Subject: Talking die-cast toy robot for next season

Hello,

We import toys and sell them to discount chains under several brand names. We need a talking die-cast robot for children over three, 200,000 a year. The chains reopen the price every spring, so we must buy at US$2.50 ex works with cells and have room to go lower. Each brand wants its own body colour, without new tooling.

The robot has to fit a window box 135 mm high, 80 mm wide and 60 mm deep inside, with its arms hanging. With cells it may weigh 150 g at most, or the freight changes.

A child poses the head, shoulders, elbows, wrists, hips and knees by hand, and the pose must hold. It should sit, with hips and knees bending at least 80°, and raise either arm overhead. It must stand unaided on a shelf that slopes 5°.

One button steps through on, repeat and off. A tap on the forehead plays stored sounds. In repeat mode it records up to 20 s of speech and says it back at a higher pitch, while the eyes light.

It runs at 4.5 V on three LR44 cells, which the shops already stock. They must sit behind a cover that needs a tool, and its screw must stay with the cover.

It has to pass EN 71-1. Plan for a 90 N pull on anything a child can grip, a twist of 0.34 N m on the limbs, and a 40 N push across the top of the head.

The factories we use are ordinary toy makers. They or their neighbours do plastics, metal casting, presswork, wire and springs, rubber, machining, textiles, electronics, painting, printing, packing and hand assembly.

Regards,
Purchasing

## Design

**What the brief asks of a small figure**

Three demands pull against each other. The robot should feel like metal, stay under 150 g, and carry a voice unit that needs plastic round its touch sensor. The worst loads are the 90 N pull, the 0.34 N m twist and the 40 N push at the crown. Holding a pose takes far less: with the weight on one leg, a hip carries about 1.27 N × 11.5 mm = 15 mN m.

**Where the metal goes**

Torso and boots are zinc; the head is ABS. A die-cast head would have about 7,000 mm² of skin. At 1 mm thick that is 47 g, against 11 g for 1.5 mm of ABS, and it would take the robot from about 130 g to 166 g.

Zinc boots keep the weight low. With estimated masses of 38 g for the head, 43 g for the torso and 21 g for each boot, the centre of mass lies about 47 mm up. The heel reaches 8.5 mm behind the leg, so it tips backward at atan(8.5/47) = 10°. Plastic boots would raise the centre to about 61 mm and leave 8°. That still passes, but with less margin and less metal in the hand.

Hot-chamber die casting gives 1 mm walls. Gravity casting needs roughly three times that, and the mass limit rules it out.

**No wire across a joint**

The cells would fit in the chest, but their leads would then pass through a neck that turns without end. They would twist off, or need a sliding contact that the price can't carry. So cells, speaker, microphone, board, switch and touch plate all sit in the head.

The board stands upright 8 mm ahead of the head's seam. The cells lie crosswise at the back, where their 16.2 mm stack fits easily in the 44 mm width. The speaker is above them. The head comes out about 50 mm deep, inside the 60 mm box.

**Friction that survives casting scatter**

All eleven joints are set by hand, so each needs a brake. A tight plastic fit is cheapest, but a tenth of a millimetre takes it from loose to seized. Squeezed rubber is more forgiving. The neck's 2 mm nitrile pad is pressed to 1.5 mm, so 0.1 mm of scatter changes the squeeze by only a fifth.

Pads press on the neck and hip balls with about 20 N. With friction of 0.9 on rubber and 0.2 on the seat, the 8 mm neck ball holds 20 × 4 × 1.1 = 88 mN m. A click of the button asks about 1.3 N × 48 mm = 62. The 6.2 mm hip ball holds about 68 mN m in swing, and an estimated 36 in splay, against the 15 needed. Shoulders, elbows, wrists and knees use bought O-rings.

**A neck that is pulled, not bent**

The crown is 54.5 mm above the neck ball at the point of push, so 40 N gives 2.18 N m. If the ball were held fast, the 5 mm acetal stem would see 40 × 51.1/12.27 = 167 MPa where it leaves the ball, and break. Instead the chin lands on a ring cast on the torso, about 4.7 mm from the axis. The stem then carries mostly tension: 2,180/4.7 = 460 N, or 24 MPa. Some bending remains, and I estimate 41 MPa in all.

**Arms that clear the ears**

The arm hangs 24.4 mm from the centre line, but the ear caps reach 28 mm. A plain axle at the shoulder would drive the raised hand into the ear. A ball joint with 18° of swing lets the arm pass outside it.

The nylon upper arm has a 7.6 mm ball on a 4.5 mm stem. Under a 90 N pull, bending where the stem leaves the ball is 90 × 3.35/8.95 = 34 MPa; with the tension that comes on top, I estimate 39 MPa. Its acetal socket is two like halves trapped in the chest wall.

At the elbow, two 4.2 mm stubs meet inside the arm's eye, and the screw clamps stub to stub. The eye can turn without loosening it. The wrist is a headed peg trapped between the forearm halves; its 4.4 mm neck sees 90/15.2 = 6 MPa.

**Legs that sit**

The thigh link is glass-filled nylon, with a ball above and a 10.4 mm disc at the knee. Arched slots in the front casting let the hip swing 90° forward. The knee slot allows 90° back and 38° forward, and its ends are the stops. The ball lies between acetal cups, which are trapped in the zinc.

**Few tools, because of the price**

The price aim decides how pieces repeat. Left and right boots are identical, so two boot tools do the work of four. Both forearms use the same two halves. The four hip cups are one piece, and so are the four shoulder inserts; each half carries a dowel on one side and its hole on the other.

Body colour sits only in the painted castings and the coloured ear caps. The white and black mouldings serve every brand.

At this volume, all plastic pieces are injection moulded, with draft and walls mostly near 1.5 mm. Thick spots are cored. Contacts and touch plate are stamped, and pads are cut from self-adhesive sheet.

**Voice and supply**

Twenty seconds at 8,000 two-byte samples a second is 320 kB, so a 1 MB memory has room for the stored sounds too. Speech draws about 26 mA. Part-used cells of 1.3 V and 5 ohm each then still give 3.9 − 0.026 × 15 = 3.5 V, enough for the 2.5 V supply to the chips. A full tone draws 47 mA, and 3.9 − 0.047 × 15 = 3.2 V still does.

A plate inside the forehead senses the tap. The microphone sits behind the mouth slot, and two 3 mm LEDs light the eyes. Bought parts also include a 20 mm speaker, a 6 × 6 mm switch, 16 screws and two keyed plugs.

Seven thin leads run to the plugs. The rear shell's four have enough slack for it to lie beside the face while it is plugged in.

**Putting it together, and changing the cells**

The limbs are built first. The front torso casting lies on its face. The neck's pad and the front halves of cups and inserts are laid in it, then neck post, legs and arms, then the back halves. The back casting follows, with the two hip pads stuck in it, and only its three screws squeeze the pads. The face, with its board, goes on the neck post; the rear shell is plugged in and closed with four screws.

The user opens only the cell cover. It has a 7 mm wide hook at one end and a captive cross-head screw at the other.

**Check against the brief**

- Box (135 × 80 × 60 mm): met. The robot is 120.6 mm high over the crown ridge, under 70 mm wide with arms hanging and thumbs turned inward, and about 50 mm deep.
- Mass (150 g at most): met. My budget is 118 g with cells; the pieces as drawn add up nearer 130 g.
- Sitting (at least 80°): met, with 90° at hip and knee.
- Arm overhead: met, but the arm must be swung outward to pass the ear. At 18° its line passes 24.4 + 36 × tan 18° = 36 mm out, against the ear's 28.
- 5° shelf: met by calculation, at about 10° backward.
- Poses hold: to be tested. Only the slip torques of neck and hips are calculated; those of the O-ring joints must still be worked out.
- 90 N pull: to be tested. The cell cover and shoulder stem should take it as a short pull, yielding at an estimated 120 and 104 N, the latter with moist nylon of 45 MPa: 90 × 45/39. If the stem yields in the test, it must be thickened. They would not bear it as a lasting load.
- 0.34 N m twist and 40 N at the crown: to be tested.
- Rest of EN 71-1: not shown. Edges, points and loudness need their own tests.
- Button steps, sounds, recording, higher pitch and lit eyes: to be tested. The memory and other chips aren't in the model yet, and their program has to be written.
- Cells and cover: met. It takes three LR44 cells, needs a screwdriver, and keeps its screw.
- Colours without new tools: met.
- 200,000 a year: the chosen processes suit it.
- US$2.50: not costed. Pieces, cells and assembly must be priced before release, to show whether it can be reached and undercut.

One weakness remains. The button is high on the back of the head and pushes level. A free-standing robot tips at about 1.27 × 19.5/112 = 0.2 N, well before the click, so the child must hold it while pressing. That stays open: either the button moves to the top of the head, where the push goes down into the feet, or the buyer agrees to the holding, which we have yet to ask.

design.py (build123d, millimetres) builds the pieces and their assembly, and ends with product, the parts list, where each made piece names the folder of its shop programs. Its other words: bodies: what moves as one, the first standing still; joins: how the copies of a body hold; joints: a tree, each at 0 in the pose drawn; holds_by: the pair that keeps a setting, or hand, or load; stops: copies that meet at the end of a range; followers: pushed along until they touch; cables: drawn only; order: each copy with the way it comes from, and how far; show: about six seconds of the product at work; yearly: how many are made in a year; spec: the ratings, loads, sizes and flows of such a product; turn: leaves its place by turning. Part 1 of 2:

FILE: design.py
"""Talking die-cast toy robot: eleven friction joints, a voice board and three LR44 cells in the head.

Every moulding and casting is modelled as it lies in its tool: parting plane XY, pull along +Z, the robot's up along +Y.
"""
import math
from bisect import bisect
from functools import cache
from itertools import accumulate

from build123d import *


# Skeleton
KNEE_Z, HIP_Z, SHOULDER_Z, NECK_Z, EAR_Z = 18.6, 30.6, 55.3, 64, 91.3
HIP_X, SHOULDER_X = 11.5, 16
ARM_OFFSET, UPPER_ARM, FOREARM = 8.4, 11.7, 9.7  # ball to the arm's centre line, on to the elbow, on to the wrist
THIGH = HIP_Z - KNEE_Z
HIP_Y, NECK_Y = HIP_Z - SHOULDER_Z, NECK_Z - SHOULDER_Z  # in the torso, whose origin is on the shoulder line

HEAD_TURN, HEAD_NOD = 7, 0
ARM_SPLAY, ARM_FORWARD, ELBOW_BEND, WRIST_TURN = (8, 6), (6, 0), (8, 0), (68, 35)
TOE_OUT = (0, 35)

# Shop sizes
DRAFT, CORE_DRAFT = 1, 2  # outside and plastics; inside the castings
FIT, LEAD = 0.2, 0.3  # running clearance on a diameter; lead-in at the mouth of a seat
PLAY = 0.1
UP, DOWN = (Align.CENTER, Align.CENTER, Align.MIN), (Align.CENTER, Align.CENTER, Align.MAX)
SCREW_D, SCREW_L, PILOT_D, CLEAR_D, WELL_D = 2, 6, 1.6, 2.3, 4.2  # thread-forming screws and their holes
ZINC_PILOT_D = 1.6  # at the floor of a cored hole, which opens to 1.8
SMALL_SCREW_D, SMALL_PILOT_D, SMALL_CLEAR_D, SMALL_WELL_D = 1.7, 1.35, 2, 3.6
BOSS_D, TUBE_D, SPIGOT, SCREW_FLOOR = 4, 6.3, 1, 1.5  # a screw boss enters the tube of the other half by SPIGOT
PILOT_DEPTH = SCREW_L - SCREW_FLOOR + 0.6

# Friction: rubber squeezed by 20 to 30% takes up the scatter of mouldings and castings
# The pads are stuck in wells of the castings, square to the seam, so only the torso's screws squeeze them. A well opens out, for the rubber to bulge.
PAD_D, PAD_T, PAD_FLARE, PAD_OFFSET = 4.4, 2, 12, 1.1  # 80 Shore, 20 N on a hip or neck ball; offset away from the stem
NECK_PAD_ROOM, HIP_PAD_ROOM = 1.5, 1.3  # from the ball to the well's floor; a hip ball gives way as it beds into its front cup
KNEE_RING, ELBOW_RING, SHOULDER_RING, WRIST_RING = (5, 1.5), (4.5, 1.2), (5, 1.5), (2.5, 1)  # greased O-rings, bore and cord
RING_ROOM, RING_WIDTH, RING_PLAY = 0.8, 1.3, 0.2  # depth and width of a ring's room as shares of the cord; the cheek's gap

# Head; origin on the ear axis
HEAD_HALF, CROWN, CHIN, FACE_DEPTH, REAR_DEPTH = 21.9, 28.2, -22.9, 25, 24
TEMPLE_Y, NOSE_Y = 10, 4  # where the head is widest and deepest
HEAD_WALL, MASK, RIDGE = 1.5, 0.5, 1.1  # the mask above the smile and the ridges of the crown stand proud
SMILE = [(0, -16.8), (8, -16.2), (15, -14.2), (20, -10.8), (24, -6)]
SMILE_W, SMILE_DEEP = 0.3, 0.4  # the groove, at the seam; the draft widens it toward the front
MOUTH_W, MOUTH_H = 5.6, 1
EYE = [(4, -1.3), (5.2, -4), (8.5, -5), (13, -4.2), (16.8, -1), (19.1, 4.5), (19.6, 10.5), (18.4, 16.3), (14.4, 20.6), (9, 22.2), (6.2, 21.4), (5.2, 18.5), (4.7, 9)]
LENS = [(6.3, 0.5), (7.3, -1.6), (9.7, -2.3), (12.7, -1.5), (15.2, 1), (16.8, 5.2), (17.1, 10.3), (16.1, 15.2), (13.2, 18.8), (9.6, 20.1), (7.9, 19.4), (7.2, 17), (6.7, 9)]
EYE_SEAT, RIM_BEVEL, RIM_PROUD, LENS_PROUD, PUPIL_PROUD = 0.55, 0.2, 0.95, 0.7, 1.1
PUPIL, PUPIL_RING, PUPIL_DOT = (10.2, 5.7), (6.2, 4.4), 2.4
LIGHT_WINDOW, LIGHT_WINDOW_AT = (12.2, 7.4), (11.2, 7.7)  # behind each lens
RIM_PEGS, LENS_PEGS = [(7.4, -3.3, 21.7), (7.6, 20.8, 13.6)], [(10.6, -0.4, 21.6), (9.2, 16, 18)]  # each with the height of its seat inside the face
PEG_D, PEG_FIT, PEG_HEAD, PEG_SEAT_D = 1.3, 0.12, (2.4, 0.6), 3.3  # two pegs locate each piece, and are heat-staked
RIDGE_W, RIDGE_FROM = 12, 13.2
SIDE_RIDGE = [(11.5, 32), (16.5, 15), (17.5, 0), (30, 0), (30, 32)]
EAR_X, EAR_TILT, EAR_R, EAR_WALL = 20.6, 4, 14, 1.3
EAR_CONES = [(14, 0.4), (12.4, 3.3), (11.7, 3.4), (7.2, 7.2), (5.8, 7.3)]
EAR_FLANGE_R, EAR_FLANGE_FLAT, EAR_FLANGE_Z, EAR_FLANGE_T = 15, 14.3, -2.9, 1.1
EAR_GROOVE_WALL = 1  # between the flange's groove and the eye's seat
HEAD_SCREWS = [(side * x, y) for x, y in ((12.8, 18.5), (13, -16.3)) for side in (1, -1)]
HEAD_BOSS_Z = 5  # where the face's bosses end
BUTTON_Y, BUTTON_D, BUTTON_TOP = 20.8, 5.4, 19.4  # it lies low in the ridge, so that in a fall the shell takes the blow
BUTTON_DISH_R, BUTTON_DISH_Y, BUTTON_PROUD = 8, BUTTON_Y + 1, 1  # a dish in the ridge gives a fingertip its whole stroke
BUTTON_SEAT, BUTTON_FLANGE, BUTTON_PLAY = 10.5, (7, 1.1), 0.4  # idle stroke, so that no stack of tolerances holds the switch down

# Electrics in the head
BOARD_Z, BOARD_T = 8, 1.2
BOARD_HALF, BOARD_LOW, BOARD_HIGH, BOARD_TONGUE = 15, -12, 13.5, (5, 24.6)
BOARD_SCREWS, BOARD_HOLE = [(0, 12), (0, -7)], 2.2
LED_STANDOFF, LED_PITCH, LEAD_HOLE = 5.5, 2.54, 0.9
SWITCH_W, SWITCH_H, SWITCH_BODY, SWITCH_KNOB, SWITCH_PINS, SWITCH_HOLE, SWITCH_TRAVEL = 6, 13, 3.5, 3.5, (6.5, 4.5), 1.1, 0.25  # 6 x 6 tactile switch
PLUGS_AT, PLUG_PITCH, PIN_HOLE = {4: (-9.5, -9.5), 3: (9.5, -9.5)}, 1.25, 0.5  # by their poles: cells and speaker; microphone and touch plate
SHROUD, SHROUD_Y, SHROUD_WALL, PLUG_H, PLUG_GRIP = (3, 3.2, 4.2), 0.45, 0.4, 5.7, 0.04  # Molex PicoBlade 53047 and 51021: length beyond the pins, depth, height; the friction lock as a press fit
WIRE_D = 0.7  # over the insulation
LOOM = [(-9.5, -7, -1), (-10.5, 1, -2.5), (-7, 10, -2), (3, 12, -1), (11, 6, -1.5), (10.5, -2, -2), (4.5, -4.5, -2)]  # slack, so that the rear shell can lie beside the face while it is plugged in
SPEAKER_D, SPEAKER_H, SPEAKER_OPEN, SPEAKER_Y, SPEAKER_Z = 20, 4, 16.8, 6.8, 17.5
GRILLE_D, GRILLE_PITCH = 1.8, 3.1
MIC_D, MIC_H, MIC_Y, MIC_Z = 6, 2.2, -15.6, 14.8
TOUCH, TOUCH_R, TOUCH_T, TOUCH_AT, TOUCH_SLOPE = (8, 6), 1, 0.2, (19.5, 16.5), 42
CELL_D, CELL_H, CELLS = 11.6, 5.4, 3  # IEC LR44
BAY_D, BAY_HALF, BAY_Y, BAY_Z, BAY_WALL = 12, 9.9, -10.3, 13.5, 1.2
BAY_STOP, BAY_FLARE, BAY_CHANNEL, BAY_GROOVE = 8.2, 6, 5.2, 0.5  # the end ribs' faces and their lead-in; the room between them for the leaf, and behind them for the plate
CONTACT_T, CONTACT_W, CONTACT_TAB, CONTACT_END, TAB_BEND_R = 0.15, 7, 2.5, 10.6, 0.8
# Each leaf is a hairpin whose crest bears on the cells' axis. It follows 0.95 with 2 N, and still gives 0.75 N on the shortest cells; the ribs stop it at 800 MPa.
LEAF_W, LEAF_ROOT, LEAF_BEND_R, LEAF_TAIL, LEAF_FREE = 4.4, -4.65, 0.6, (35, 0.8), 11
CONTACT = [(LEAF_ROOT, LEAF_W / 2), (-4, LEAF_W / 2), (-3, CONTACT_W / 2), (4.8, CONTACT_W / 2), (5.5, CONTACT_TAB / 2 - PLAY)]  # one side of the plate
COVER_T, COVER, COVER_R, COVER_PLAY = 1.6, (20.6, 14.2), 4.5, 0.25
COVER_BAR_X, COVER_BAR_Y = (-13.9, 16), (-12.6, -3.2)  # the bar from the hook to the screw; both hold it on the line of the cells
COVER_SCREW, COVER_PAD_Z = (13.3, -9.9), 16.8
CAPTIVE_NECK, CAPTIVE_HOLE = (1.2, 1.7), 1.45  # the screw's thread is driven through the cover's hole, and then can't drop out
HOOK_X, HOOK_Y, HOOK_LEG, HOOK_L, HOOK_T, HOOK_Z = COVER_BAR_X[0], (-11.6, -4.6), 1.5, 1.6, 1.5, 14.3  # its half of 90 N gives 30 MPa in the leg

# Neck post
NECK_BALL, NECK_STEM, NECK_COLLAR, NECK_CORE, NECK_NOD, NECK_TILT = 8, 5, 5.8, (3.4, 1), 16, 10  # 40 N at the crown gives 41 MPa in the stem
NECK_RING = [(5.7, 0.5), (4.7, 3.2)]  # on the torso; the chin lands on it, and the stem is pulled, not bent
NECK_FIT, NECK_MOUTH_R = 0.3, 4.45  # the socket is as cast, and its halves may be 0.1 out of line
NECK_SQUARE, NECK_FLOOR, NECK_FLANGE = 4.4, 2.4, (9, 2.3, 8)
CHIN_Y = EAR_Z + CHIN - NECK_Z  # ball to the underside of the head

# Torso; rows are (height, half width, depth, fullness)
TORSO_WALL, BACK_RATIO = 1, 0.85
CHEST = ((-14.8, 6, 4, 2.3), (-13, 12, 8.6, 2.3), (-11.2, 14.9, 10.1, 2.3), (-8.6, 17.4, 11.3, 2.4), (-5, 18, 11.8, 2.5), (0, 17.4, 10.9, 2.7), (5.5, 17.1, 8.5, 2.9),
         (8.3, 14.9, 6.9, 2.8), (10, 11.6, 5.9, 2.6), (11.5, 8.6, 4.8, 2.5), (12.1, 6, 3.3, 2.4), (12.3, 2.4, 1.4, 2.4))
WAIST = ((-20.5, 6.5, 5, 2.6), (-18, 9.3, 7.6, 2.7), (-15.5, 11.4, 8.3, 2.7), (-12.5, 12.4, 8.8, 2.6), (-8, 12.8, 9.2, 2.5))
PELVIS = ((-29.8, 4.2, 1.6, 4), (-29.4, 5.2, 4.8, 4.5), (-27.6, 5.9, 7.6, 5), (-24, 6.8, 9.2, 5), (-19, 8, 9.7, 5), (-17.2, 8.4, 9.4, 5), (-16, 8.5, 8, 5), (-13, 8, 6, 5))
BAR = ((-4.4, 0.9, 11.6, 4), (-3.6, 2.6, 12.8, 4.5), (-2, 4.1, 13.3, 5), (0.5, 5, 12.6, 7), (5, 5, 10.5, 8), (9, 4.8, 8.1, 8), (11, 4.6, 6.6, 7), (11.8, 4.2, 4.6, 6), (12, 3, 2, 6))
CHEST_PLATE, PLATE_PROUD = [(0, -7.5), (7.6, -6.7), (12.9, -4), (14.8, 0.5), (15.1, 5.5), (12.5, 8.3), (7, 10.6), (0, 11.2)], 0.4
CHEST_HOLES, CHEST_HOLE_D, DIMPLE_D = [(side * 5.6, y) for y in (0.6, 8.9) for side in (1, -1)], 1.2, 2.8
BAR_CHANNEL, BAR_STRIP, BAR_CHANNEL_DEEP = (7.2, -1.4), (5.4, 1.6), 0.35  # width and lower end of the channel in the bar, and of the strip that stands in it
BELT, HIP_BAND, BELT_PROUD = [(9.2, -11), (7.4, -19)], [(5, -27.6), (7.3, -27.6), (7.7, -23), (9.6, -17.6), (5, -17.6)], 0.3  # the waist's panel; the band between pelvis and hip dome
PANEL, PANEL_DEEP = [(4.3, -19.4), (4, -24.5), (3, -28.6)], 0.3
STUD, STUD_D, BUCKLE = (2.05, -21.7), 2.8, [(2.8, -24.2), (2.3, -28)]
DOME = ((-30, 4.5, 16.2, 3.8, 2.2), (-28, 3.2, 17.5, 5.2, 2.2), (-25.5, 2.4, 18.3, 6, 2.2), (-23, 2.2, 18.5, 6.2, 2.2), (-20, 2.8, 17.9, 5.9, 2.2), (-17.5, 4.2, 16.5, 4.9, 2.2),
        (-15.7, 6.2, 14.4, 3.4, 2.1), (-14.7, 9, 11.6, 1.2, 2))  # (height, inner x, outer x, depth, fullness)
DOME_BOTTOM = -28
ARCH_W, ARCH_BACK_TOP = 7, -27  # the arch is lower at the back
SIDE_X, SIDE_WALL, SIDE_R = 17.4, 2, 6.8
TORSO_SCREWS, TORSO_BOSS_Z = [(8.2, 3.4), (-8.2, 3.4), (0, -19.3)], 1.5

# Shoulder insert and arm
SHOULDER_BALL, SHOULDER_STEM, SHOULDER_SWING, STEM_FILLET = 7.6, 4.5, 18, 0.6  # 90 N on a hanging arm gives 39 MPa in the stem
SHOULDER_RING_X, SHOULDER_END, SHOULDER_CORE = -0.8, -3, (2.2, 1)  # the ring's groove, the ball's flat end and its core, from the centre
INSERT_R, INSERT_PROUD = 6.1, 1.6
INSERT_BARREL, INSERT_FLAT, INSERT_FLANGE, INSERT_BORE = 5.2, 4.7, (5.8, 2.6), 2.6
INSERT_PIN, DOWEL = (-2.05, 4.55), (1, 1.1)  # like halves of an insert or a hip cup: a dowel on one side, its hole on the other
ARM_BALL_R, ARM_BALL_X, ARM_CAP = 5.2, 6.8, (2.6, 0.2)
ARM_SHANK = [(3.1, -2), (3.15, -5), (3, -6.1), (2.5, -6.7)]
ARM_CORE_D, SHANK_CORE_D = 4.8, 2.6  # cored from behind
TONGUE_W, TONGUE_NECK, ELBOW_EYE = 4.6, 3.4, 7
ELBOW_PIN, ELBOW_JOINT = 4.2, 0.9  # a stub from each cheek; they meet inside the eye, and 90 N gives 20 MPa at a root
CUFF = ((-10, 4.3, 4.3, 2.6), (-7, 4.8, 4.7, 2.6), (-4, 5.2, 5.1, 2.6), (-1.5, 5.2, 5.15, 2.9), (1.2, 4.85, 5.05, 3.3), (3, 3.8, 4.85, 3.4), (4.1, 2.3, 4.55, 3.4), (4.6, 0.8, 4, 3.4))
NOTCH_Y, CUFF_OVAL_Y, ELBOW_RANGE = 1.2, -5, 55
CUFF_PINS, CUFF_PIN_D = [(side * 3.3, -4.5) for side in (1, -1)], 1  # they locate the halves, which are cemented
WRIST_PEG, WRIST_HEAD, WRIST_STUB = (4.4, 2.1), (6.2, 1.5), (2.6, 1.4)  # diameter and length; 90 N gives 6 MPa in the peg and 7 on the head
PALM = ((-12.4, -2.6, 3, 0.7, 2.6), (-11.6, -4.1, 4.6, 1.6, 2.8), (-9, -5.2, 5.8, 2.3, 2.8), (-5, -5.5, 6.1, 2.9, 2.8), (-2, -4.9, 5.2, 3.1, 2.6), (0.3, -3.9, 3.9, 3, 2.4))
HAND_PLATES, HAND_PLATE_Y = [(7.6, 8.4, 0.4), (4.6, 5.4, 0.8)], -6.2
PALM_HOLLOW, PALM_HOLLOW_AT = (4.5, 5, 4.1), (0.2, -6, 4.2)
FINGER_CURL, FINGER_R = [(-10.5, 0), (-14.8, -0.6), (-18, -1.7), (-20.8, -3.2)], 1.45  # joints, along and toward the palm
FINGERS = [(2.2, 2.3, 2.3, 2.2), (-2.4, -2.7, -2.9, -2.9)]
THUMB = [(4, -4, 0), (8.4, -4.5, 0), (11, -7.7, -0.8), (12, -11.2, -2)]

# Leg; the foot's rows are (height, heel, toe, half width, fullness)
HIP_BALL, THIGH_D, KNEE_DISC, KNEE_DISC_T, KNEE_PIN = 6.2, 4, 10.4, 4.6, 4.4
CUP_D, CUP_FACE, CUP_T, CUP_BACK, CUP_BRIDGE = 5.2, 2.4, 2.3, 2.5, 5.1  # two dished cheeks and the bridge over the ball
CUP_PIN, CUP_PLAY = (3.3, 3.85), 0.05  # the play at each end is small, for the zinc backs the cheeks against a pull on the leg
BALL_CORE = (2, 1.4)  # core pin in the hip ball, and how far past the centre it goes
HIP_PAD_RIM = HIP_BALL / 2 + 0.5  # where the pad's well begins, behind the ball
HIP_SWING, HIP_TWIST, HIP_SPLAY = (-30, 90), (-5, 40), (-3, 9)  # back and forward; in and out
BOOT_WALL = 1
SOLE = ((0, -8.5, 19.5, 9.8, 3.2), (1.7, -8.5, 19.5, 9.8, 3.2), (2.2, -8.2, 19.2, 9.5, 3.2), (2.7, -7.3, 18.3, 8.6, 3.2))
FOOT = ((0, -8, 19, 9.3, 3.2), (3, -7.9, 18.8, 9.1, 3.2), (6, -7.7, 18.4, 8.8, 3.2), (7.1, -7.6, 17.3, 8.6, 3.1), (8, -7.4, 15.2, 8.4, 3), (10, -7, 11, 8, 2.8),
        (12.3, -6.2, 6.3, 6.9, 2.6), (13.7, -5, 4, 5.6, 2.4), (14.4, -2.6, 2, 3, 2.3))
INSTEP = ((6, -3, 15.8, 5.8, 6), (7.2, -3, 16.9, 6, 6), (8, -3, 15.9, 6.2, 6), (10, -3, 11.8, 6.2, 6), (12.3, -3, 7.1, 5.6, 6), (13.9, -2, 3.6, 4, 6))
INSTEP_RIB = ((6.2, 0, 15.6, 3.2, 8), (7.5, 0, 16.4, 3.3, 8), (8.3, 0, 15.7, 3.4, 8), (10, 0, 12.5, 3.4, 8), (12.3, 0, 7.9, 3.2, 8), (14.2, 0, 4, 2.8, 8))
KNEE_BAND, KNEE = [(6.75, 0), (6.65, 1.85), (6.45, 2.15)], [(6.2, 2.2), (5.45, 4.1), (4.3, 5.4)]
KNEE_CAP = [(3.8, 5.4), (3.6, 6.1), (2.9, 6.1), (2.7, 6.6)]
KNEE_FORWARD, KNEE_BACK, KNEE_STUD = 38, 90, (5.2, -1.4, 3.3)
ANKLE_Y, ANKLE_R, ANKLE_OUT, ANKLE_DISH, ANKLE_SCREW = 6.6, 4.2, 10.2, (4.2, 0.6), (7, 4.7)
HEEL_PIN, HEEL_PIN_D = (-3, 4.8), 1.6


def arch(y, x0, x1, high, n):
    """Half section at y, from x0 to x1 on the parting plane. n: 2 is an ellipse, 6 nearly square. Its sides lean in by the draft."""
    middle, half = (x0 + x1) / 2, (x1 - x0) / 2
    lean = min(math.tan(math.radians(CORE_DRAFT)) * high, half / 2)
    fine = []
    for k in range(401):
        turn = k * math.pi / 400
        rise = math.sin(turn) ** (2 / n) if 0 < k < 400 else 0
        fine.append(Vector(middle + (half - lean * rise) * math.copysign(abs(math.cos(turn)) ** (2 / n), math.cos(turn)), y, high * rise))
    run = [0, *accumulate((b - a).length for a, b in zip(fine, fine[1:]))]
    spots = [(bisect(run, s := run[-1] * k / 16) - 1, s) for k in range(1, 16)]
    points = [fine[0], *(fine[i] + (fine[i + 1] - fine[i]) * ((s - run[i]) / (run[i + 1] - run[i])) for i, s in spots), fine[-1]]
    ways = [Vector(-lean, 0, way * high).normalized() * (run[-1] / 16) for way in (1, -1)]
    return Edge.make_spline(points, ways, parameters=list(range(17)), scale=False)


def even(rows, count):
    """Rows at even steps, on curves that pass through the given ones and never overshoot them."""
    steps = [math.hypot(b[0] - a[0], max(abs(v - u) for u, v in zip(a[1:4], b[1:4]))) for a, b in zip(rows, rows[1:])]
    rates = [[(v - u) / h for u, v in zip(a, b)] for a, b, h in zip(rows, rows[1:], steps)]
    slopes = [rates[0], *([2 * p * q / (p + q) if p * q > 0 else 0 for p, q in zip(a, b)] for a, b in zip(rates, rates[1:])), rates[-1]]
    out = []
    for i in range(count):
        s, k = i * sum(steps) / (count - 1), 0
        while k < len(steps) - 1 and s > steps[k]:
            s, k = s - steps[k], k + 1
        t, h = s / steps[k], steps[k]
        out.append([(1 + 2 * t) * (1 - t) ** 2 * a + t * (1 - t) ** 2 * h * p + t * t * (3 - 2 * t) * b + t * t * (t - 1) * h * q
                    for a, b, p, q in zip(rows[k], rows[k + 1], slopes[k], slopes[k + 1])])
    return out


def sunk(rows, depth):
    """The rows of the surface that lies depth under theirs (over it, if negative): the path of a ball rolled along them."""
    fine, out = even(rows, 600), []
    low, high, way = fine[0][0], fine[-1][0], math.copysign(1, depth)
    for row in fine[::10] + fine[-1:]:
        y = low + depth + (row[0] - low) * (high - low - 2 * depth) / (high - low)
        near = [(r, math.sqrt(max(depth ** 2 - (r[0] - y) ** 2, 0))) for r in fine if abs(r[0] - y) <= abs(depth) + 1e-9]
        sizes = [out_way * way * min(out_way * way * r[i] - reach for r, reach in near) for i, out_way in ((1, -1), (2, 1), (3, 1))]
        out.append([y, *sizes, row[4]])
    return out


@cache
def body(rows, depth=0, count=22):
    """A smooth half body on the parting plane, lofted through rows (y, x0, x1, height, n) or (y, half width, height, n)."""
    rows = [r if len(r) == 5 else (r[0], -r[1], *r[1:]) for r in rows]
    sections = [Wire([arch(*r)]) for r in even(sunk(rows, depth) if depth else rows, count)]
    skin = Shell.make_loft(sections).face()
    ends = [e for e in skin.edges() if e.bounding_box().size.Y < 0.01]
    sides = [e for e in skin.edges() if e not in ends]
    chords = [Edge.make_line(e @ 0, e @ 1) for e in ends]
    return Solid(Shell([skin, Face(Wire(sides + chords)), *(Face(Wire(pair)) for pair in zip(ends, chords))]))


def post(at, d, z0, z1, draft=DRAFT):
    """A round boss or core pin: d across at its tip z0, and wider by the draft toward its root z1."""
    grow = abs(z1 - z0) * math.tan(math.radians(draft))
    return Solid.make_cone(d / 2, d / 2 + grow, abs(z1 - z0), Plane((*at, z0), z_dir=(0, 0, z1 - z0)))


def pad(x0, x1, y0, y1, z0, z1, draft=DRAFT):
    """A block or core with its corners at z0 as given, drawn in by the draft toward z1."""
    shrink = abs(z1 - z0) * math.tan(math.radians(draft))
    return Solid.make_loft([Wire.make_polygon([(x0 + s, y0 + s, z), (x1 - s, y0 + s, z), (x1 - s, y1 - s, z), (x0 + s, y1 - s, z)]) for s, z in ((0, z0), (shrink, z1))], ruled=True)


TURNING = {"X": Plane.ZX.rotated((180, 0, 0)), "Y": Plane.ZY.rotated((0, 180, 0)), "Z": Plane.XZ}


def turned(points, axis):
    """A solid of revolution from (radius, place along the axis) points, about X, Y or Z."""
    with BuildPart() as solid:
        with BuildSketch(TURNING[axis]):
            with BuildLine():
                Polyline(*points, close=True)
            make_face()
        revolve(axis=getattr(Axis, axis))
    return solid.part


def ellipsoid(at, a, b, c):
    return Pos(*at) * Solid.make_sphere(1).transform_geometry(Matrix([[a, 0, 0, 0], [0, b, 0, 0], [0, 0, c, 0], [0, 0, 0, 1]]))


def ball(at, d, pole=(0, 0, 1), seam=(1, 0, 0)):
    return Solid.make_sphere(d / 2, Plane(at, x_dir=seam, z_dir=pole))


def both_sides(solid):
    return [solid, solid.mirror(Plane.YZ)]


def outline(points, grow=0):
    """A closed smooth outline through the points, moved outward by grow."""
    curve = Edge.make_spline([(*p, 0) for p in points], periodic=True)
    if grow:
        spots = [curve.param_at_point((*p, 0)) for p in points]
        curve = Edge.make_spline([curve @ t + (curve % t).cross(Vector(0, 0, grow)) for t in spots], periodic=True)
    return Face(Wire([curve]))


def mirrored(points):
    """The points of a right half, followed by those of the left half."""
    return [*points, *((-x, *rest) for x, *rest in reversed(points) if x)]


def on_skin(skin, at):
    """The point of a half body's skin over a place on the parting plane, and the normal there."""
    x, y, *_ = at
    return max(skin.faces(), key=lambda face: face.area).find_intersection_points(Axis((x, y, 0), (0, 0, 1)))[0]


def relief(skin, shape, taper=0):
    """What of the skin lies over the flat shape."""
    return skin & extrude_up(shape, taper)


def extrude_up(shape, taper=0, high=30):
    with BuildPart() as prism:
        extrude(Pos(0, 0, -1) * shape, high, dir=(0, 0, 1), taper=taper)
    return prism.part


# ---------------------------------------------------------------- head

def head_skin(deep, depth=0):
    """Half of the head, deep from the seam: a round crown over a squarer jaw."""
    def fullness(y, widest, above, below):
        power, reach = (above, CROWN - widest) if y > widest else (below, CHIN - widest)
        return (1 - abs((y - widest) / reach) ** power) ** (1 / power)
    levels = [(CROWN + CHIN) / 2 - (CROWN - CHIN) / 2 * math.cos(math.radians(a)) for a in (1, 2.5, 5, *range(9, 175, 6), 176)]
    return body(tuple((y, HEAD_HALF * fullness(y, TEMPLE_Y, 2.4, 3.8), deep * fullness(y, NOSE_Y, 2.2, 3), 2.9) for y in levels), depth, 30)


EAR_PLACE = Pos(EAR_X, 0, 0) * Rot(0, 0, -EAR_TILT) * Rot(0, 90, 0)  # the cap's Z points out of the shell's +X side


def ear_flange():
    with BuildPart() as flange:
        with BuildSketch(Plane.XY.offset(EAR_FLANGE_Z)):
            Circle(EAR_FLANGE_R)
            Rectangle(2 * EAR_FLANGE_FLAT, 40, mode=Mode.INTERSECT)  # flats keep it from turning
        extrude(amount=EAR_FLANGE_T)
    return flange.part


@cache
def ear_seats():
    """The two round openings, each with the drafted groove for the cap's flange."""
    bore = turned([(0, -4.6), (EAR_R - 1, -4.6), (EAR_R - 1, EAR_FLANGE_Z), (EAR_R + 1.5 * PLAY, EAR_FLANGE_Z), (EAR_R + 1.5 * PLAY, 20), (0, 20)], "Z")
    slab = pad(EAR_FLANGE_Z - 2 * PLAY, EAR_FLANGE_Z + EAR_FLANGE_T + 2 * PLAY, -20, 20, -1, EAR_FLANGE_FLAT + PLAY, 0.6)
    groove = (Rot(0, -90, 0) * slab) & turned([(0, -5), (EAR_FLANGE_R + PLAY, -5), (EAR_FLANGE_R + PLAY, 0), (0, 0)], "Z")
    return both_sides(EAR_PLACE * (bore + groove))


def neck_notch():
    half = (NECK_SQUARE + PLAY) / 2
    return pad(-half, half, CHIN - 12, CHIN + NECK_FLOOR + 1, -1, half, 0.01)


def head_room(deep):
    """The inside of a shell, less the flats behind the ears and the floor that the neck post straddles."""
    with BuildPart() as room:
        add(head_skin(deep, HEAD_WALL))
        inside = EAR_X + EAR_FLANGE_Z - 1.2
        add(both_sides(Pos(inside, 0, 0) * Rot(0, 0, -EAR_TILT) * pad(0, 12, -35, 35, 0, 30, -DRAFT)), mode=Mode.SUBTRACT)
        add(pad(-25, 25, CHIN - 5, CHIN + NECK_FLOOR - 0.1, 0, 30, -DRAFT), mode=Mode.SUBTRACT)
    return room.part


def light_windows():
    with BuildSketch(Plane.XY.offset(12)) as windows:
        with Locations(LIGHT_WINDOW_AT, (-LIGHT_WINDOW_AT[0], LIGHT_WINDOW_AT[1])):
            SlotOverall(*LIGHT_WINDOW, rotation=90)
    return [Solid.extrude(face, (0, 0, 16)) for face in windows.sketch.faces()]


def mouth_slot():
    with BuildPart() as slot:
        with BuildSketch(Plane.XY.offset(MIC_Z + 1.2)):
            with Locations((0, SMILE[0][1] - MOUTH_H / 2 + 0.2)):
                SlotOverall(MOUTH_W, MOUTH_H)
        extrude(amount=10, taper=-0.5)
    return slot.part


def below_smile(drop, draft):
    with BuildPart() as block:
        with BuildSketch(Plane((0, -drop, -1))):
            with BuildLine():
                smile = Spline(*sorted(mirrored(SMILE)))
                Polyline(smile @ 1, (SMILE[-1][0], -30), (-SMILE[-1][0], -30), smile @ 0)
            make_face()
        extrude(amount=30, dir=(0, math.tan(math.radians(draft)), 1))
    return block.part


TOUCH_PLACE = Pos(0, *TOUCH_AT) * Rot(-TOUCH_SLOPE, 0, 0)  # Z points out of the forehead


@cache
def make_face_shell():
    pegs = mirrored(RIM_PEGS + LENS_PEGS)
    with BuildPart() as jaw:
        add(below_smile(0, DRAFT))
        add(head_skin(FACE_DEPTH, SMILE_DEEP), mode=Mode.SUBTRACT)
        add(head_skin(FACE_DEPTH) & below_smile(SMILE_W, 0), mode=Mode.SUBTRACT)
    with BuildPart() as eyes:
        add(both_sides(Solid.make_loft([outline(EYE).outer_wire().translate((0, 0, 8)), outline(EYE, 2 * PLAY).outer_wire().translate((0, 0, 28))], ruled=True)))
        add(head_skin(FACE_DEPTH, EYE_SEAT), mode=Mode.SUBTRACT)
        add(both_sides(EAR_PLACE * Solid.make_cylinder(EAR_FLANGE_R + PLAY + EAR_GROOVE_WALL, 5, Plane.XY.offset(-5))), mode=Mode.SUBTRACT)  # the wall round each ear's groove
    with BuildPart() as room:
        add(head_room(FACE_DEPTH))
        add([post(at, TUBE_D + 0.3, HEAD_BOSS_Z + SPIGOT + 0.3, 0, 0.6) for at in HEAD_SCREWS])  # room for the rear shell's tubes
        add(TOUCH_PLACE * pad(-12, 12, -12, 12, 0, 5), mode=Mode.SUBTRACT)  # flat for the touch plate
        add([post(at, BOSS_D, HEAD_BOSS_Z, 28, 0.6) for at in HEAD_SCREWS], mode=Mode.SUBTRACT)
        add([post(at, BOSS_D, BOARD_Z + BOARD_T, 28, 0.6) for at in BOARD_SCREWS], mode=Mode.SUBTRACT)
        add(post((0, MIC_Y), MIC_D + 2.4, MIC_Z - MIC_H, 28), mode=Mode.SUBTRACT)
        add([post((x, y), PEG_SEAT_D, seat, 28) for x, y, seat in pegs], mode=Mode.SUBTRACT)
    with BuildPart() as shell:
        add(head_skin(FACE_DEPTH, -MASK))
        add(jaw.part, mode=Mode.SUBTRACT)
        add(eyes.part, mode=Mode.SUBTRACT)
        add(room.part, mode=Mode.SUBTRACT)
        add([post(at, PILOT_D - 0.15, HEAD_BOSS_Z + 8.5, HEAD_BOSS_Z, 0.5) for at in HEAD_SCREWS], mode=Mode.SUBTRACT)
        add([post(at, PILOT_D - 0.2, BOARD_Z + BOARD_T + 11, BOARD_Z + BOARD_T, 0.5) for at in BOARD_SCREWS], mode=Mode.SUBTRACT)
        add(post((0, MIC_Y), MIC_D + 2 * PLAY, MIC_Z, MIC_Z - MIC_H - 1), mode=Mode.SUBTRACT)
        add(post((0, MIC_Y), MIC_D - 1.3, MIC_Z + 2.3, MIC_Z - 1), mode=Mode.SUBTRACT)  # sound chamber
        add([post((x, y), PEG_D + PEG_FIT, seat + 5, seat - 0.5, 0.5) for x, y, seat in pegs], mode=Mode.SUBTRACT)
        add([*ear_seats(), *light_windows(), mouth_slot(), neck_notch()], mode=Mode.SUBTRACT)
    return shell.part


def cover_bar(grow):
    (x0, x1), (y0, y1) = COVER_BAR_X, COVER_BAR_Y
    with BuildSketch() as bar:
        with Locations(((x0 + x1) / 2, (y0 + y1) / 2)):
            RectangleRounded(x1 - x0 + 2 * grow, y1 - y0 + 2 * grow, 1.5 + grow)
    return bar.sketch


def cover_outline(grow=0):
    with BuildSketch() as shape:
        with Locations((0, BAY_Y)):
            RectangleRounded(COVER[0] + 2 * grow, COVER[1] + 2 * grow, COVER_R + grow)
        add(cover_bar(grow))
        offset(amount=2 - grow)
        offset(amount=grow - 2)  # rounds the inside corners
    return shape.sketch


def cell_bay(wall=0):
    """The round-bottomed pocket for the stack of cells; with a wall, the outside of its box."""
    r, half, flare = BAY_D / 2 + wall, BAY_HALF + wall, 15 * math.tan(math.radians(DRAFT))
    with BuildPart() as bay:
        with BuildSketch(Plane.YZ):
            with BuildLine():
                ThreePointArc((BAY_Y - r, BAY_Z), (BAY_Y, BAY_Z - r), (BAY_Y + r, BAY_Z))
                Polyline((BAY_Y + r, BAY_Z), (BAY_Y + r + flare, BAY_Z + 15), (BAY_Y - r - flare, BAY_Z + 15), (BAY_Y - r, BAY_Z))
            make_face()
        extrude(amount=half + 1, both=True)
        add(pad(-half, half, -30, 10, BAY_Z - r - 0.5, BAY_Z + 16, -0.6), mode=Mode.INTERSECT)
    return bay.part


def bay_ribs():
    """Two at each end. The stack lands on them before a leaf is overstrained, and no cell can tip; the contact's plate stands in the grooves behind them."""
    floor, top, end, half = BAY_Z - BAY_D / 2 - 0.5, BAY_Z + 3, BAY_HALF + 1, CONTACT_W / 2 + PLAY
    with BuildPart() as ribs:
        with BuildSketch(Plane.XZ.offset(-BAY_Y)):
            Polygon((BAY_STOP, floor), (end, floor), (end, top + 10), (BAY_STOP + 10 * math.tan(math.radians(BAY_FLARE)), top + 10), (BAY_STOP + PLAY, top), align=None)
        extrude(amount=BAY_D / 2 + 1, both=True)
        for x, wide, z in ((0, BAY_CHANNEL / 2, floor - 1), (BAY_HALF - BAY_GROOVE, half, floor - 1), (0, half + PLAY, top)):
            add(pad(x, end + 1, BAY_Y - wide, BAY_Y + wide, z, top + 11, -0.5), mode=Mode.SUBTRACT)
    return both_sides(ribs.part)


def contact_slots():
    """A slot in each end of the bay's floor takes the contact's tab."""
    return both_sides(pad(BAY_HALF - 1.1, BAY_HALF + 0.01, BAY_Y - CONTACT_TAB / 2, BAY_Y + CONTACT_TAB / 2, BAY_Z - 9, BAY_Z - 4, 0.01))


def hook_window():
    """The seat is open under the cover's end; the hook passes down there and reaches under the wall."""
    opening = extrude_up(cover_bar(COVER_PLAY + 0.25), 0.6) & pad(-20, HOOK_X + HOOK_LEG + HOOK_L + 0.1, -20, 0, 5, 27, 0.6)
    return pad(HOOK_X - HOOK_L - 0.3, HOOK_X + 1, HOOK_Y[0] - 0.35, HOOK_Y[1] + 0.35, 5, HOOK_Z + HOOK_T + PLAY, 0.6) + opening


def grille_holes():
    spots = [(GRILLE_PITCH * (i + j / 2), GRILLE_PITCH * j * math.sin(math.radians(60))) for i in range(-2, 3) for j in range(-2, 3) if abs(i + j) <= 2]
    return [post((x, SPEAKER_Y + y), GRILLE_D, SPEAKER_Z + 0.5, 28, 0.5) for x, y in spots]


def head_wells():
    return [post(at, WELL_D, SCREW_FLOOR - HEAD_BOSS_Z, 28, 0.5) for at in HEAD_SCREWS]


def button_bore():
    return post((0, BUTTON_Y), BUTTON_D + 0.4, BUTTON_SEAT - 1, 28, 0.5)


def button_dish(grow=0):
    return ball((0, BUTTON_DISH_Y, BUTTON_TOP - BUTTON_PROUD + BUTTON_DISH_R), 2 * (BUTTON_DISH_R + grow), seam=(0, 1, 0))


@cache
def make_rear_shell():
    with BuildSketch() as ridge:
        with Locations((0, RIDGE_FROM + 10)):
            RectangleRounded(RIDGE_W, 20, 2)
    side_ridge = Face(Wire.make_polygon([(*p, 0) for p in SIDE_RIDGE]))
    ridges = relief(head_skin(REAR_DEPTH, -RIDGE), ridge.sketch, DRAFT), *both_sides(relief(head_skin(REAR_DEPTH, -RIDGE), side_ridge, 7))
    beyond = pad(-30, 30, -30, 30, 1, 30) - head_skin(REAR_DEPTH, 0.7)
    with BuildPart() as room:
        add(head_room(REAR_DEPTH))
        add(cell_bay(BAY_WALL), mode=Mode.SUBTRACT)
        add(pad(-BAY_HALF, BAY_HALF, CHIN, BAY_Y, BAY_Z + 0.3, 28, -DRAFT), mode=Mode.SUBTRACT)  # web from the bay to the chin
        add(extrude_up(cover_bar(1.2), -0.6) - head_skin(REAR_DEPTH, COVER_T + 1.2), mode=Mode.SUBTRACT)  # ledge under the cover
        add(pad(HOOK_X - 4, HOOK_X, COVER_BAR_Y[0] - 2, COVER_BAR_Y[1], HOOK_Z + HOOK_T + PLAY, 28, -DRAFT), mode=Mode.SUBTRACT)  # the hook bears under this
        add(pad(BAY_HALF, COVER_SCREW[0] + 4, COVER_SCREW[1] - 1.2, COVER_SCREW[1] + 1.2, COVER_PAD_Z - 6, 28, -DRAFT), mode=Mode.SUBTRACT)  # ties the screw's boss to the bay and the wall
        add(post(COVER_SCREW, 2 * BOSS_D - 1.4, COVER_PAD_Z - 1.3, 28), mode=Mode.SUBTRACT)
        add(post(COVER_SCREW, BOSS_D, COVER_PAD_Z - 6, 28), mode=Mode.SUBTRACT)
        add(post((0, SPEAKER_Y), SPEAKER_D + 2.4, SPEAKER_Z - 1.5, 28), mode=Mode.SUBTRACT)
        add(post((0, SPEAKER_Y), SPEAKER_OPEN, 28, SPEAKER_Z - 2) & head_skin(REAR_DEPTH, HEAD_WALL + 0.1))  # room for the cone
        add(post((0, BUTTON_Y), BUTTON_D + 3, BUTTON_SEAT, 28), mode=Mode.SUBTRACT)
    with BuildPart() as shell:
        add(head_skin(REAR_DEPTH))
        add(ridges)
        add(room.part, mode=Mode.SUBTRACT)
        add([post(at, TUBE_D, -HEAD_BOSS_Z - SPIGOT, 28) - beyond for at in HEAD_SCREWS])
        add(head_wells(), mode=Mode.SUBTRACT)
        add([post(at, BOSS_D + 2 * PLAY, -HEAD_BOSS_Z, -HEAD_BOSS_Z - 2, 5) for at in HEAD_SCREWS], mode=Mode.SUBTRACT)
        add([post(at, CLEAR_D, -HEAD_BOSS_Z - 1, 0) for at in HEAD_SCREWS], mode=Mode.SUBTRACT)
        add(extrude_up(Pos(0, 0, 6) * cover_outline(COVER_PLAY)) - head_skin(REAR_DEPTH, COVER_T), mode=Mode.SUBTRACT)
        add([cell_bay() - bay_ribs(), hook_window(), *contact_slots()], mode=Mode.SUBTRACT)
        add([post(COVER_SCREW, BOSS_D + 0.9, COVER_PAD_Z, 28), post(COVER_SCREW, SMALL_PILOT_D - 0.1, COVER_PAD_Z - 7, COVER_PAD_Z + 1, 0.5)], mode=Mode.SUBTRACT)
        add(post((0, SPEAKER_Y), SPEAKER_D + 2 * PLAY, SPEAKER_Z, BUTTON_SEAT - 1), mode=Mode.SUBTRACT)
        add([*grille_holes(), button_bore(), button_dish(), *ear_seats(), neck_notch()], mode=Mode.SUBTRACT)
    return shell.part


@cache
def make_ear_cap():
    top = EAR_CONES[-1][1]
    inner = [(EAR_R - EAR_WALL - 0.1, EAR_FLANGE_Z), (EAR_R - EAR_WALL - 0.15, 0), (11.3, 2.3), (10.8, 2.5), (6.8, top - 1.5), (5.6, top - 1.9), (0, top - 1.9)]
    outer = [(0, top - 0.1), (3, top - 0.2), (3.6, top - 0.7), (5.2, top - 0.7), *reversed(EAR_CONES), (EAR_R + 0.03, EAR_FLANGE_Z)]
    with BuildPart() as cap:
        add(ear_flange())
        add(turned([(0, EAR_FLANGE_Z), *outer], "Z"))
        add(turned([(0, EAR_FLANGE_Z), *inner], "Z"), mode=Mode.SUBTRACT)
        (r0, z0), (r1, z1) = EAR_CONES[2:4]
        with BuildSketch(Plane.XZ):
            Polygon((r0 - 0.5, z0 + 0.1), (r0, z0 + 0.1), (r0, top + 1), (r1 - 0.5, top + 1), (r1 - 0.5, z1 + 0.1), align=None)
        cutter = extrude(amount=0.8, both=True, mode=Mode.PRIVATE)
        with PolarLocations(0, 4):
            add(cutter, mode=Mode.SUBTRACT)
    return cap.part


def eye_cone():
    """Bevels the underside of the rim, which would end in a feather edge where the face is steep."""
    apex, edge = Vector(*PUPIL, 0), outline(EYE).edge()
    rays = [on_skin(head_skin(FACE_DEPTH, -RIM_BEVEL), edge @ (k / 36))[0] - apex for k in range(36)]
    return Solid.make_loft([Wire([Edge.make_spline([apex + ray * (z / ray.Z) for ray in rays], periodic=True, parameters=list(range(37)))]) for z in (10, 28)], ruled=True)


def eye_peg(at, staked):
    """From inside an eye piece through the face. As moulded it stands 1.5 diameters proud of its seat; staking spreads that into the head."""
    (x, y, seat), (head, high) = at, PEG_HEAD
    root = on_skin(head_skin(FACE_DEPTH), at)[0].Z
    if staked:
        return post((x, y), PEG_D, seat - high, root, 0.5) + post((x, y), head, seat - high, seat)
    return post((x, y), PEG_D - 0.03, seat - high * (head / PEG_D) ** 2, root, 0.5)


@cache
def make_left_eye_rim(staked=True):
    with BuildPart() as rim:
        add(extrude_up(outline(EYE)) - extrude_up(outline(LENS, PLAY)))
        add(head_skin(FACE_DEPTH, -RIM_PROUD), mode=Mode.INTERSECT)
        add(head_skin(FACE_DEPTH, EYE_SEAT - 0.03), mode=Mode.SUBTRACT)
        add(eye_cone(), mode=Mode.INTERSECT)
        chamfer(rim.edges().filter_by(lambda edge: edge.is_closed).sort_by(lambda edge: edge.bounding_box().min.Z)[-1], 0.4)
        add([eye_peg(at, staked) for at in RIM_PEGS])
    return rim.part


def make_right_eye_rim(staked=True):
    with BuildPart() as rim:
        mirror(make_left_eye_rim(staked), Plane.YZ)
    return rim.part


@cache
def make_left_eye_lens(staked=True):
    with BuildSketch() as pupil:
        with Locations(PUPIL):
            Circle(PUPIL_RING[0] / 2)
            Circle(PUPIL_RING[1] / 2, mode=Mode.SUBTRACT)
            Circle(PUPIL_DOT / 2)
    with BuildPart() as lens:
        add(relief(head_skin(FACE_DEPTH, -LENS_PROUD), outline(LENS)))
        add(relief(head_skin(FACE_DEPTH, -PUPIL_PROUD), pupil.sketch))
        add(head_skin(FACE_DEPTH, EYE_SEAT - 0.03), mode=Mode.SUBTRACT)
        add([eye_peg(at, staked) for at in LENS_PEGS])
    return lens.part


def make_right_eye_lens(staked=True):
    with BuildPart() as lens:
        mirror(make_left_eye_lens(staked), Plane.YZ)
    return lens.part


COVER_SCREW_Z = COVER_PAD_Z + 1.3


def cover_hook():
    """A leg flush with the cover's end, and a toe that reaches under the shell's wall. The heel is bevelled, to swing in."""
    with BuildPart() as hook:
        add(extrude_up(cover_outline()) & pad(-20, HOOK_X + HOOK_LEG, HOOK_Y[0] - 0.4, HOOK_Y[1] + 0.4, HOOK_Z, 26, -0.5))
        chamfer(hook.edges().group_by(Axis.Z)[0].sort_by(Axis.X)[-1], HOOK_LEG / 2)
        add(pad(HOOK_X - HOOK_L, HOOK_X + HOOK_LEG / 2, *HOOK_Y, HOOK_Z, HOOK_Z + HOOK_T))
    return hook.part


@cache
def make_cell_cover():
    with BuildPart() as cover:
        add(extrude_up(cover_outline()))
        add(head_skin(REAR_DEPTH, COVER_T - 0.03), mode=Mode.SUBTRACT)
        add([cover_hook(), post(COVER_SCREW, BOSS_D + 0.5, COVER_PAD_Z, 28)])
        add(pad(-7, 7, BAY_Y - 0.5, BAY_Y + 0.5, BAY_Z + CELL_D / 2 + 0.05, 26, -DRAFT))  # rib that keeps the cells down
        add(head_skin(REAR_DEPTH), mode=Mode.INTERSECT)
        add([post(COVER_SCREW, SMALL_WELL_D - 0.2, COVER_SCREW_Z, 28), post(COVER_SCREW, CAPTIVE_HOLE, COVER_PAD_Z - 1, 28)], mode=Mode.SUBTRACT)
    return cover.part


BUTTON_FOOT = SWITCH_H - BOARD_Z + BUTTON_PLAY

def make_button():
    """Origin on the flange's outer face."""
    r, (flange, thick), foot, top = BUTTON_D / 2, BUTTON_FLANGE, BUTTON_FOOT - BUTTON_SEAT, BUTTON_TOP - BUTTON_SEAT
    with BuildPart() as button:
        add(post((0, 0), BUTTON_D - 0.15, top, 0, 0.6))
        fillet(button.edges().group_by(Axis.Z)[-1], 1.6)
        add(turned([(0, 0), (flange / 2 - 0.02, 0), (flange / 2, -thick), (r - 0.3, -thick), (r - 0.45, foot), (0, foot)], "Z"))
        add(post((0, 0), 2.2, top - 1.6, foot - 1, 0.6), mode=Mode.SUBTRACT)
    return button.part


def ball_stud(d, stem_d, end, axis):
    """A ball at the origin, blended into a stem that runs along the axis to end."""
    r, stem = d / 2, stem_d / 2
    centre = Vector(stem + STEM_FILLET, math.sqrt((r + STEM_FILLET) ** 2 - (stem + STEM_FILLET) ** 2))
    touch = centre * (r / (r + STEM_FILLET))
    with BuildPart() as stud:
        with BuildSketch(TURNING[axis]):
            with BuildLine():
                ThreePointArc((0, -r), (r, 0), touch)
                RadiusArc(touch, (stem, centre.Y), STEM_FILLET)
                Polyline((stem, centre.Y), (stem, end), (0, end), (0, -r))
            make_face()
        revolve(axis=getattr(Axis, axis))
    return stud.part


def neck_core():
    d, end = NECK_CORE
    return turned([(0, end + 0.6), (d / 2 - 0.6, end + 0.6), (d / 2 - 0.1, end), (d / 2 + 0.2, -16), (0, -16)], "Y")


def make_neck_post():
    """Origin at the centre of the ball."""
    top, (wide, thick, deep), under = CHIN_Y + NECK_FLOOR, NECK_FLANGE, CHIN_Y - 0.03
    with BuildPart() as neck:
        add(ball_stud(NECK_BALL, NECK_STEM, under - 0.1, "Y"))
        add(turned([(0, under - 0.9), (NECK_STEM / 2 - 0.05, under - 0.9), (NECK_COLLAR / 2, under - 0.3), (NECK_COLLAR / 2, under), (0, under)], "Y"))
        with Locations((0, CHIN_Y + NECK_FLOOR / 2, 0)):
            Box(NECK_SQUARE, NECK_FLOOR + 0.4, NECK_SQUARE)
        flange = pad(-wide / 2, wide / 2, top - 0.05, top + thick, 0, deep / 2)
        add([flange, flange.mirror(Plane.XY)])
        add(neck_core(), mode=Mode.SUBTRACT)
    return neck.part


# ---------------------------------------------------------------- torso

def torso_rows(rows, ratio):
    return tuple((y, half, deep * ratio, n) for y, half, deep, n in rows)


def hip_domes(depth=0):
    with BuildPart() as dome:
        add(body(DOME, depth, 16))
        add(pad(0, 25, DOME_BOTTOM + depth, 0, -0.1, 12, CORE_DRAFT), mode=Mode.INTERSECT)
    return both_sides(dome.part)


def hip_arches(front):
    """The slots in which the thighs swing: an arch in front, a low notch behind."""
    with BuildPart() as slot:
        if front:
            with BuildSketch(Plane.XY.offset(-1)):
                with Locations((HIP_X, HIP_Y - 10)):
                    SlotCenterToCenter(20, ARCH_W, rotation=90)
            extrude(amount=12, taper=DRAFT)
        else:
            add(pad(HIP_X - ARCH_W / 2, HIP_X + ARCH_W / 2, HIP_Y - 20, ARCH_BACK_TOP, -1, 11))
            add(pad(HIP_X - ARCH_W / 2, HIP_X + ARCH_W / 2, HIP_Y - 20, HIP_Y, -1, HIP_PAD_RIM))
    return both_sides(slot.part)


def cup_pockets():
    """Round each hip cup, whose flat back lies on the floor. The cup's chamfers lead it in."""
    reach, r, top = CUP_FACE + CUP_T + CUP_PLAY, CUP_D / 2 + PLAY, CUP_BRIDGE + 1.5 * PLAY
    with BuildPart() as pocket:
        add(turned([(0, -reach - 1), (r, -reach - 1), (r, reach + 1), (0, reach + 1)], "X"))
        add(pad(-reach - 1, reach + 1, 0, top + 1, -1, r + 1, 0.01))
        add(pad(-reach, reach, -r - 1, top, CUP_BACK, -1, -0.5), mode=Mode.INTERSECT)
    return both_sides(Pos(HIP_X, HIP_Y, 0) * pocket.part)


def pad_well(at, ball_d, room):
    """Behind a ball: it opens out round the pad, and runs on into the ball's room."""
    floor, r = ball_d / 2 + room, (PAD_D + PLAY) / 2
    wide = r + room * math.tan(math.radians(PAD_FLARE))
    return Pos(*at) * turned([(0, floor), (r, floor), (wide, floor - room), (wide + (floor - room - 1) * math.tan(math.radians(CORE_DRAFT)), 1), (0, 1)], "Z")


HIP_PADS, NECK_PAD = [(side * HIP_X, HIP_Y + PAD_OFFSET) for side in (1, -1)], (0, NECK_Y - PAD_OFFSET)  # in the back; in the front


def insert_barrel(x0, x1, play=0):
    """The part of the shoulder insert that lies in the chest's wall; its flat keeps it from turning."""
    r, flat = INSERT_BARREL + play, INSERT_FLAT + play
    return turned([(0, x0), (r, x0), (r, x1), (0, x1)], "X") & pad(x0 - 1, x1 + 1, -9, 9, -flat, flat, 0.01)


def shoulder_saddles():
    inside, (flange, thick) = SIDE_X - SIDE_WALL, INSERT_FLANGE
    pocket = turned([(0, inside - thick - 0.5), (flange + PLAY, inside - thick - 0.5), (flange + PLAY, inside), (0, inside)], "X")
    return both_sides(insert_barrel(inside - 1, 40, PLAY) + pocket)


def shoulder_recesses():
    return both_sides(turned([(0, SIDE_X), (INSERT_R + 0.2, SIDE_X), (INSERT_R + 0.9, SIDE_X + 1), (0, SIDE_X + 1)], "X"))


def mouth_edge(socket_d, stem_d, swing):
    """Radius and height at which a socket ends, so that the stem passes at 3 degrees more than its swing."""
    angle = math.asin(stem_d / socket_d) + math.radians(swing + 3)
    return socket_d / 2 * math.sin(angle), socket_d / 2 * math.cos(angle)


def seam_lead(socket_d):
    """The chamfer where a half socket meets the seam: it leads the ball in, and keeps the edge from biting."""
    return Solid.make_cone(socket_d / 2 + LEAD / 2 + 0.4, socket_d / 2 - 0.25, 2, Plane((0, 0, -1)))


def neck_socket(front):
    """The pad in the front presses the ball onto its seat in the back, so the clearance lies in front. The mouth is so wide that the chin lands first."""
    d, high = NECK_BALL + NECK_FIT, NECK_RING[1][1]
    r, y = mouth_edge(d, NECK_STEM, NECK_NOD)
    seat = Pos(0, 0, (NECK_FIT if front else -NECK_FIT) / 2) * ball((0, 0, 0), d, (0, 1, 0), (0, 0, -1))
    mouth = turned([(0, y - 0.5), (r - 0.2, y - 0.5), (r, y), (NECK_MOUTH_R, high - 0.05), (NECK_MOUTH_R, 20), (0, 20)], "Y")
    return Pos(0, NECK_Y, 0) * (seat + mouth + seam_lead(d))


def pad_wells(front):
    return [pad_well(NECK_PAD, NECK_BALL, NECK_PAD_ROOM)] if front else [pad_well(at, HIP_BALL, HIP_PAD_ROOM) for at in HIP_PADS]


def torso_room(ratio, depth=TORSO_WALL):
    with BuildPart() as room:
        add([body(torso_rows(rows, ratio), depth) for rows in (CHEST, WAIST, PELVIS)])
    return room.part


def torso_blank(ratio, front):
    """What the two castings share: the skin, the room inside, and the seats of the five ball joints."""
    inside = SIDE_X - SIDE_WALL
    with BuildPart() as room:
        add(torso_room(ratio))
        add(pad(-inside, inside, -40, 20, -0.1, 20, CORE_DRAFT), mode=Mode.INTERSECT)
        hollow = hip_domes(TORSO_WALL)[0] & pad(HIP_X - ARCH_W / 2 + 0.2, HIP_X + ARCH_W / 2 - 0.2, -40, 0, -1, 11)
        add(both_sides(hollow))
        add(post((0, NECK_Y), NECK_BALL + NECK_FIT + 2 * TORSO_WALL, 0, 15, CORE_DRAFT), mode=Mode.SUBTRACT)
        cheek = HIP_X - CUP_FACE - CUP_T - 1.2 * TORSO_WALL
        add(both_sides(pad(cheek, HIP_X - ARCH_W / 2 - 0.3, HIP_Y - 7, HIP_Y + CUP_BRIDGE + 1.2 * TORSO_WALL, 0, 12, -CORE_DRAFT)), mode=Mode.SUBTRACT)  # backs the inner cheeks
        if not front:
            add(both_sides(pad(HIP_X - ARCH_W / 2 - 0.5, HIP_X + ARCH_W / 2 + 0.5, HIP_Y - 7, HIP_Y + 9, HIP_PAD_RIM, 12)), mode=Mode.SUBTRACT)  # round the pads
    with BuildPart() as blank:
        add([body(torso_rows(rows, ratio)) for rows in (CHEST, WAIST, PELVIS)])
        add(hip_domes())
        add(both_sides(turned([(0, 12), (SIDE_R + 0.5, 12), (SIDE_R, SIDE_X - 0.5), (SIDE_R - 0.5, SIDE_X + 0.1), (0, SIDE_X + 0.1)], "X") & pad(0, SIDE_X + 0.05, -9, 9, 0, 9)))
        add(relief(body(torso_rows(CHEST, ratio), -PLATE_PROUD), outline(mirrored(CHEST_PLATE))))
        add(Pos(0, NECK_Y, 0) * turned([(0, NECK_RING[0][1]), *NECK_RING, (0, NECK_RING[1][1])], "Y") & pad(-9, 9, 0, 15, 0, 9))
        if front:
            add([body(BAR), relief(body(WAIST, -BELT_PROUD), Face(Wire.make_polygon([(*p, 0) for p in reversed(mirrored(BELT))])), DRAFT)])
            add(both_sides(relief(body(DOME, -BELT_PROUD, 16), Face(Wire.make_polygon([(*p, 0) for p in HIP_BAND])), DRAFT)))
        add(shoulder_recesses(), mode=Mode.SUBTRACT)
        add(room.part, mode=Mode.SUBTRACT)
        add(hip_arches(front), mode=Mode.SUBTRACT)
        add([*cup_pockets(), *shoulder_saddles(), neck_socket(front)], mode=Mode.SUBTRACT)
        add(pad_wells(front), mode=Mode.SUBTRACT)
    return blank.part


def chest_holes():
    return [post(at, CHEST_HOLE_D, 2, 14, DRAFT) for at in CHEST_HOLES]


@cache
def make_torso_front():
    with BuildSketch() as panel:
        Polygon(*reversed(mirrored(PANEL)), align=None)
        fillet(panel.vertices(), 0.9)
    with BuildSketch() as raised:
        Polygon(*reversed(mirrored(BUCKLE)), align=None)
        fillet(raised.vertices(), 0.6)
    with BuildPart() as recess:
        add(extrude_up(panel.sketch - raised.sketch))
        add(body(PELVIS, PANEL_DEEP), mode=Mode.SUBTRACT)
    with BuildSketch() as channel:
        for (wide, end), mode in ((BAR_CHANNEL, Mode.ADD), (BAR_STRIP, Mode.SUBTRACT)):
            with Locations((0, end + 10)):
                SlotOverall(20, wide, rotation=90, mode=mode)
        with Locations((0, BAR[-3][0] - 0.5)):
            Rectangle(20, 20, align=(Align.CENTER, Align.MAX), mode=Mode.INTERSECT)
    plate = body(CHEST, -PLATE_PROUD)
    with BuildPart() as front:
        add(torso_blank(1, True))
        add([recess.part, extrude_up(channel.sketch) - body(BAR, BAR_CHANNEL_DEEP)], mode=Mode.SUBTRACT)
        add(both_sides(Pos(*STUD, PELVIS[3][2]) * turned([(0, -0.5), (STUD_D / 2 + 0.1, -0.5), (STUD_D / 2 - 0.1, 0.7), (0.9, 0.7), (0.6, 1), (0, 1.1)], "Z")))
        add([post(at, BOSS_D, TORSO_BOSS_Z, 15, CORE_DRAFT) & torso_room(1, 0.7) for at in TORSO_SCREWS])
        add([post(at, ZINC_PILOT_D, TORSO_BOSS_Z + PILOT_DEPTH, TORSO_BOSS_Z - 0.1, 1.2) for at in TORSO_SCREWS], mode=Mode.SUBTRACT)
        for at in CHEST_HOLES:
            point, normal = on_skin(plate, at)
            add(ball(point + normal * 1.5, 2 * math.hypot(1.5, DIMPLE_D / 2)) - body(BAR), mode=Mode.SUBTRACT)
        add(chest_holes(), mode=Mode.SUBTRACT)
    return front.part


TORSO_SCREW_Z = SCREW_FLOOR - TORSO_BOSS_Z + 0.1


def torso_wells():
    return [post(at, WELL_D, TORSO_SCREW_Z, 15, CORE_DRAFT) for at in TORSO_SCREWS]


@cache
def make_torso_back():
    with BuildPart() as back:
        add(torso_blank(BACK_RATIO, False))
        add([post(at, TUBE_D, -TORSO_BOSS_Z - SPIGOT, 15, CORE_DRAFT) - (pad(-30, 30, -40, 20, 1, 20) - torso_room(BACK_RATIO, 0.7)) for at in TORSO_SCREWS])
        add(torso_wells(), mode=Mode.SUBTRACT)
        add([post(at, BOSS_D + 2 * PLAY, -TORSO_BOSS_Z, -TORSO_BOSS_Z - 2, 5) for at in TORSO_SCREWS], mode=Mode.SUBTRACT)
        add([post(at, CLEAR_D, -TORSO_BOSS_Z - 1, 1, CORE_DRAFT) for at in TORSO_SCREWS], mode=Mode.SUBTRACT)
    return back.part


def shoulder_socket():
    """The ball's seat, open behind, with a mouth that the stem never touches."""
    d, slope = SHOULDER_BALL + FIT, math.tan(math.radians(SHOULDER_SWING + 3))
    r, x = mouth_edge(d, SHOULDER_STEM, SHOULDER_SWING)
    bore = turned([(0, -12), (INSERT_BORE, -12), (INSERT_BORE, x - 1), (r - slope, x - 1), (r + 6 * slope, x + 6), (0, x + 6)], "X")
    return ball((0, 0, 0), d, (1, 0, 0), (0, 0, -1)) + bore + seam_lead(d)


def dowel(at, seam=0):
    d, long = DOWEL
    return Pos(*at, seam) * turned([(0, 0.3), (d / 2, 0.3), (d / 2, 0.2 - long), (d / 2 - 0.2, -long), (0, -long)], "Z")


def dowel_hole(at, seam=0):
    return post(at, DOWEL[0] + PLAY, seam + DOWEL[1] + 0.3, -0.5)
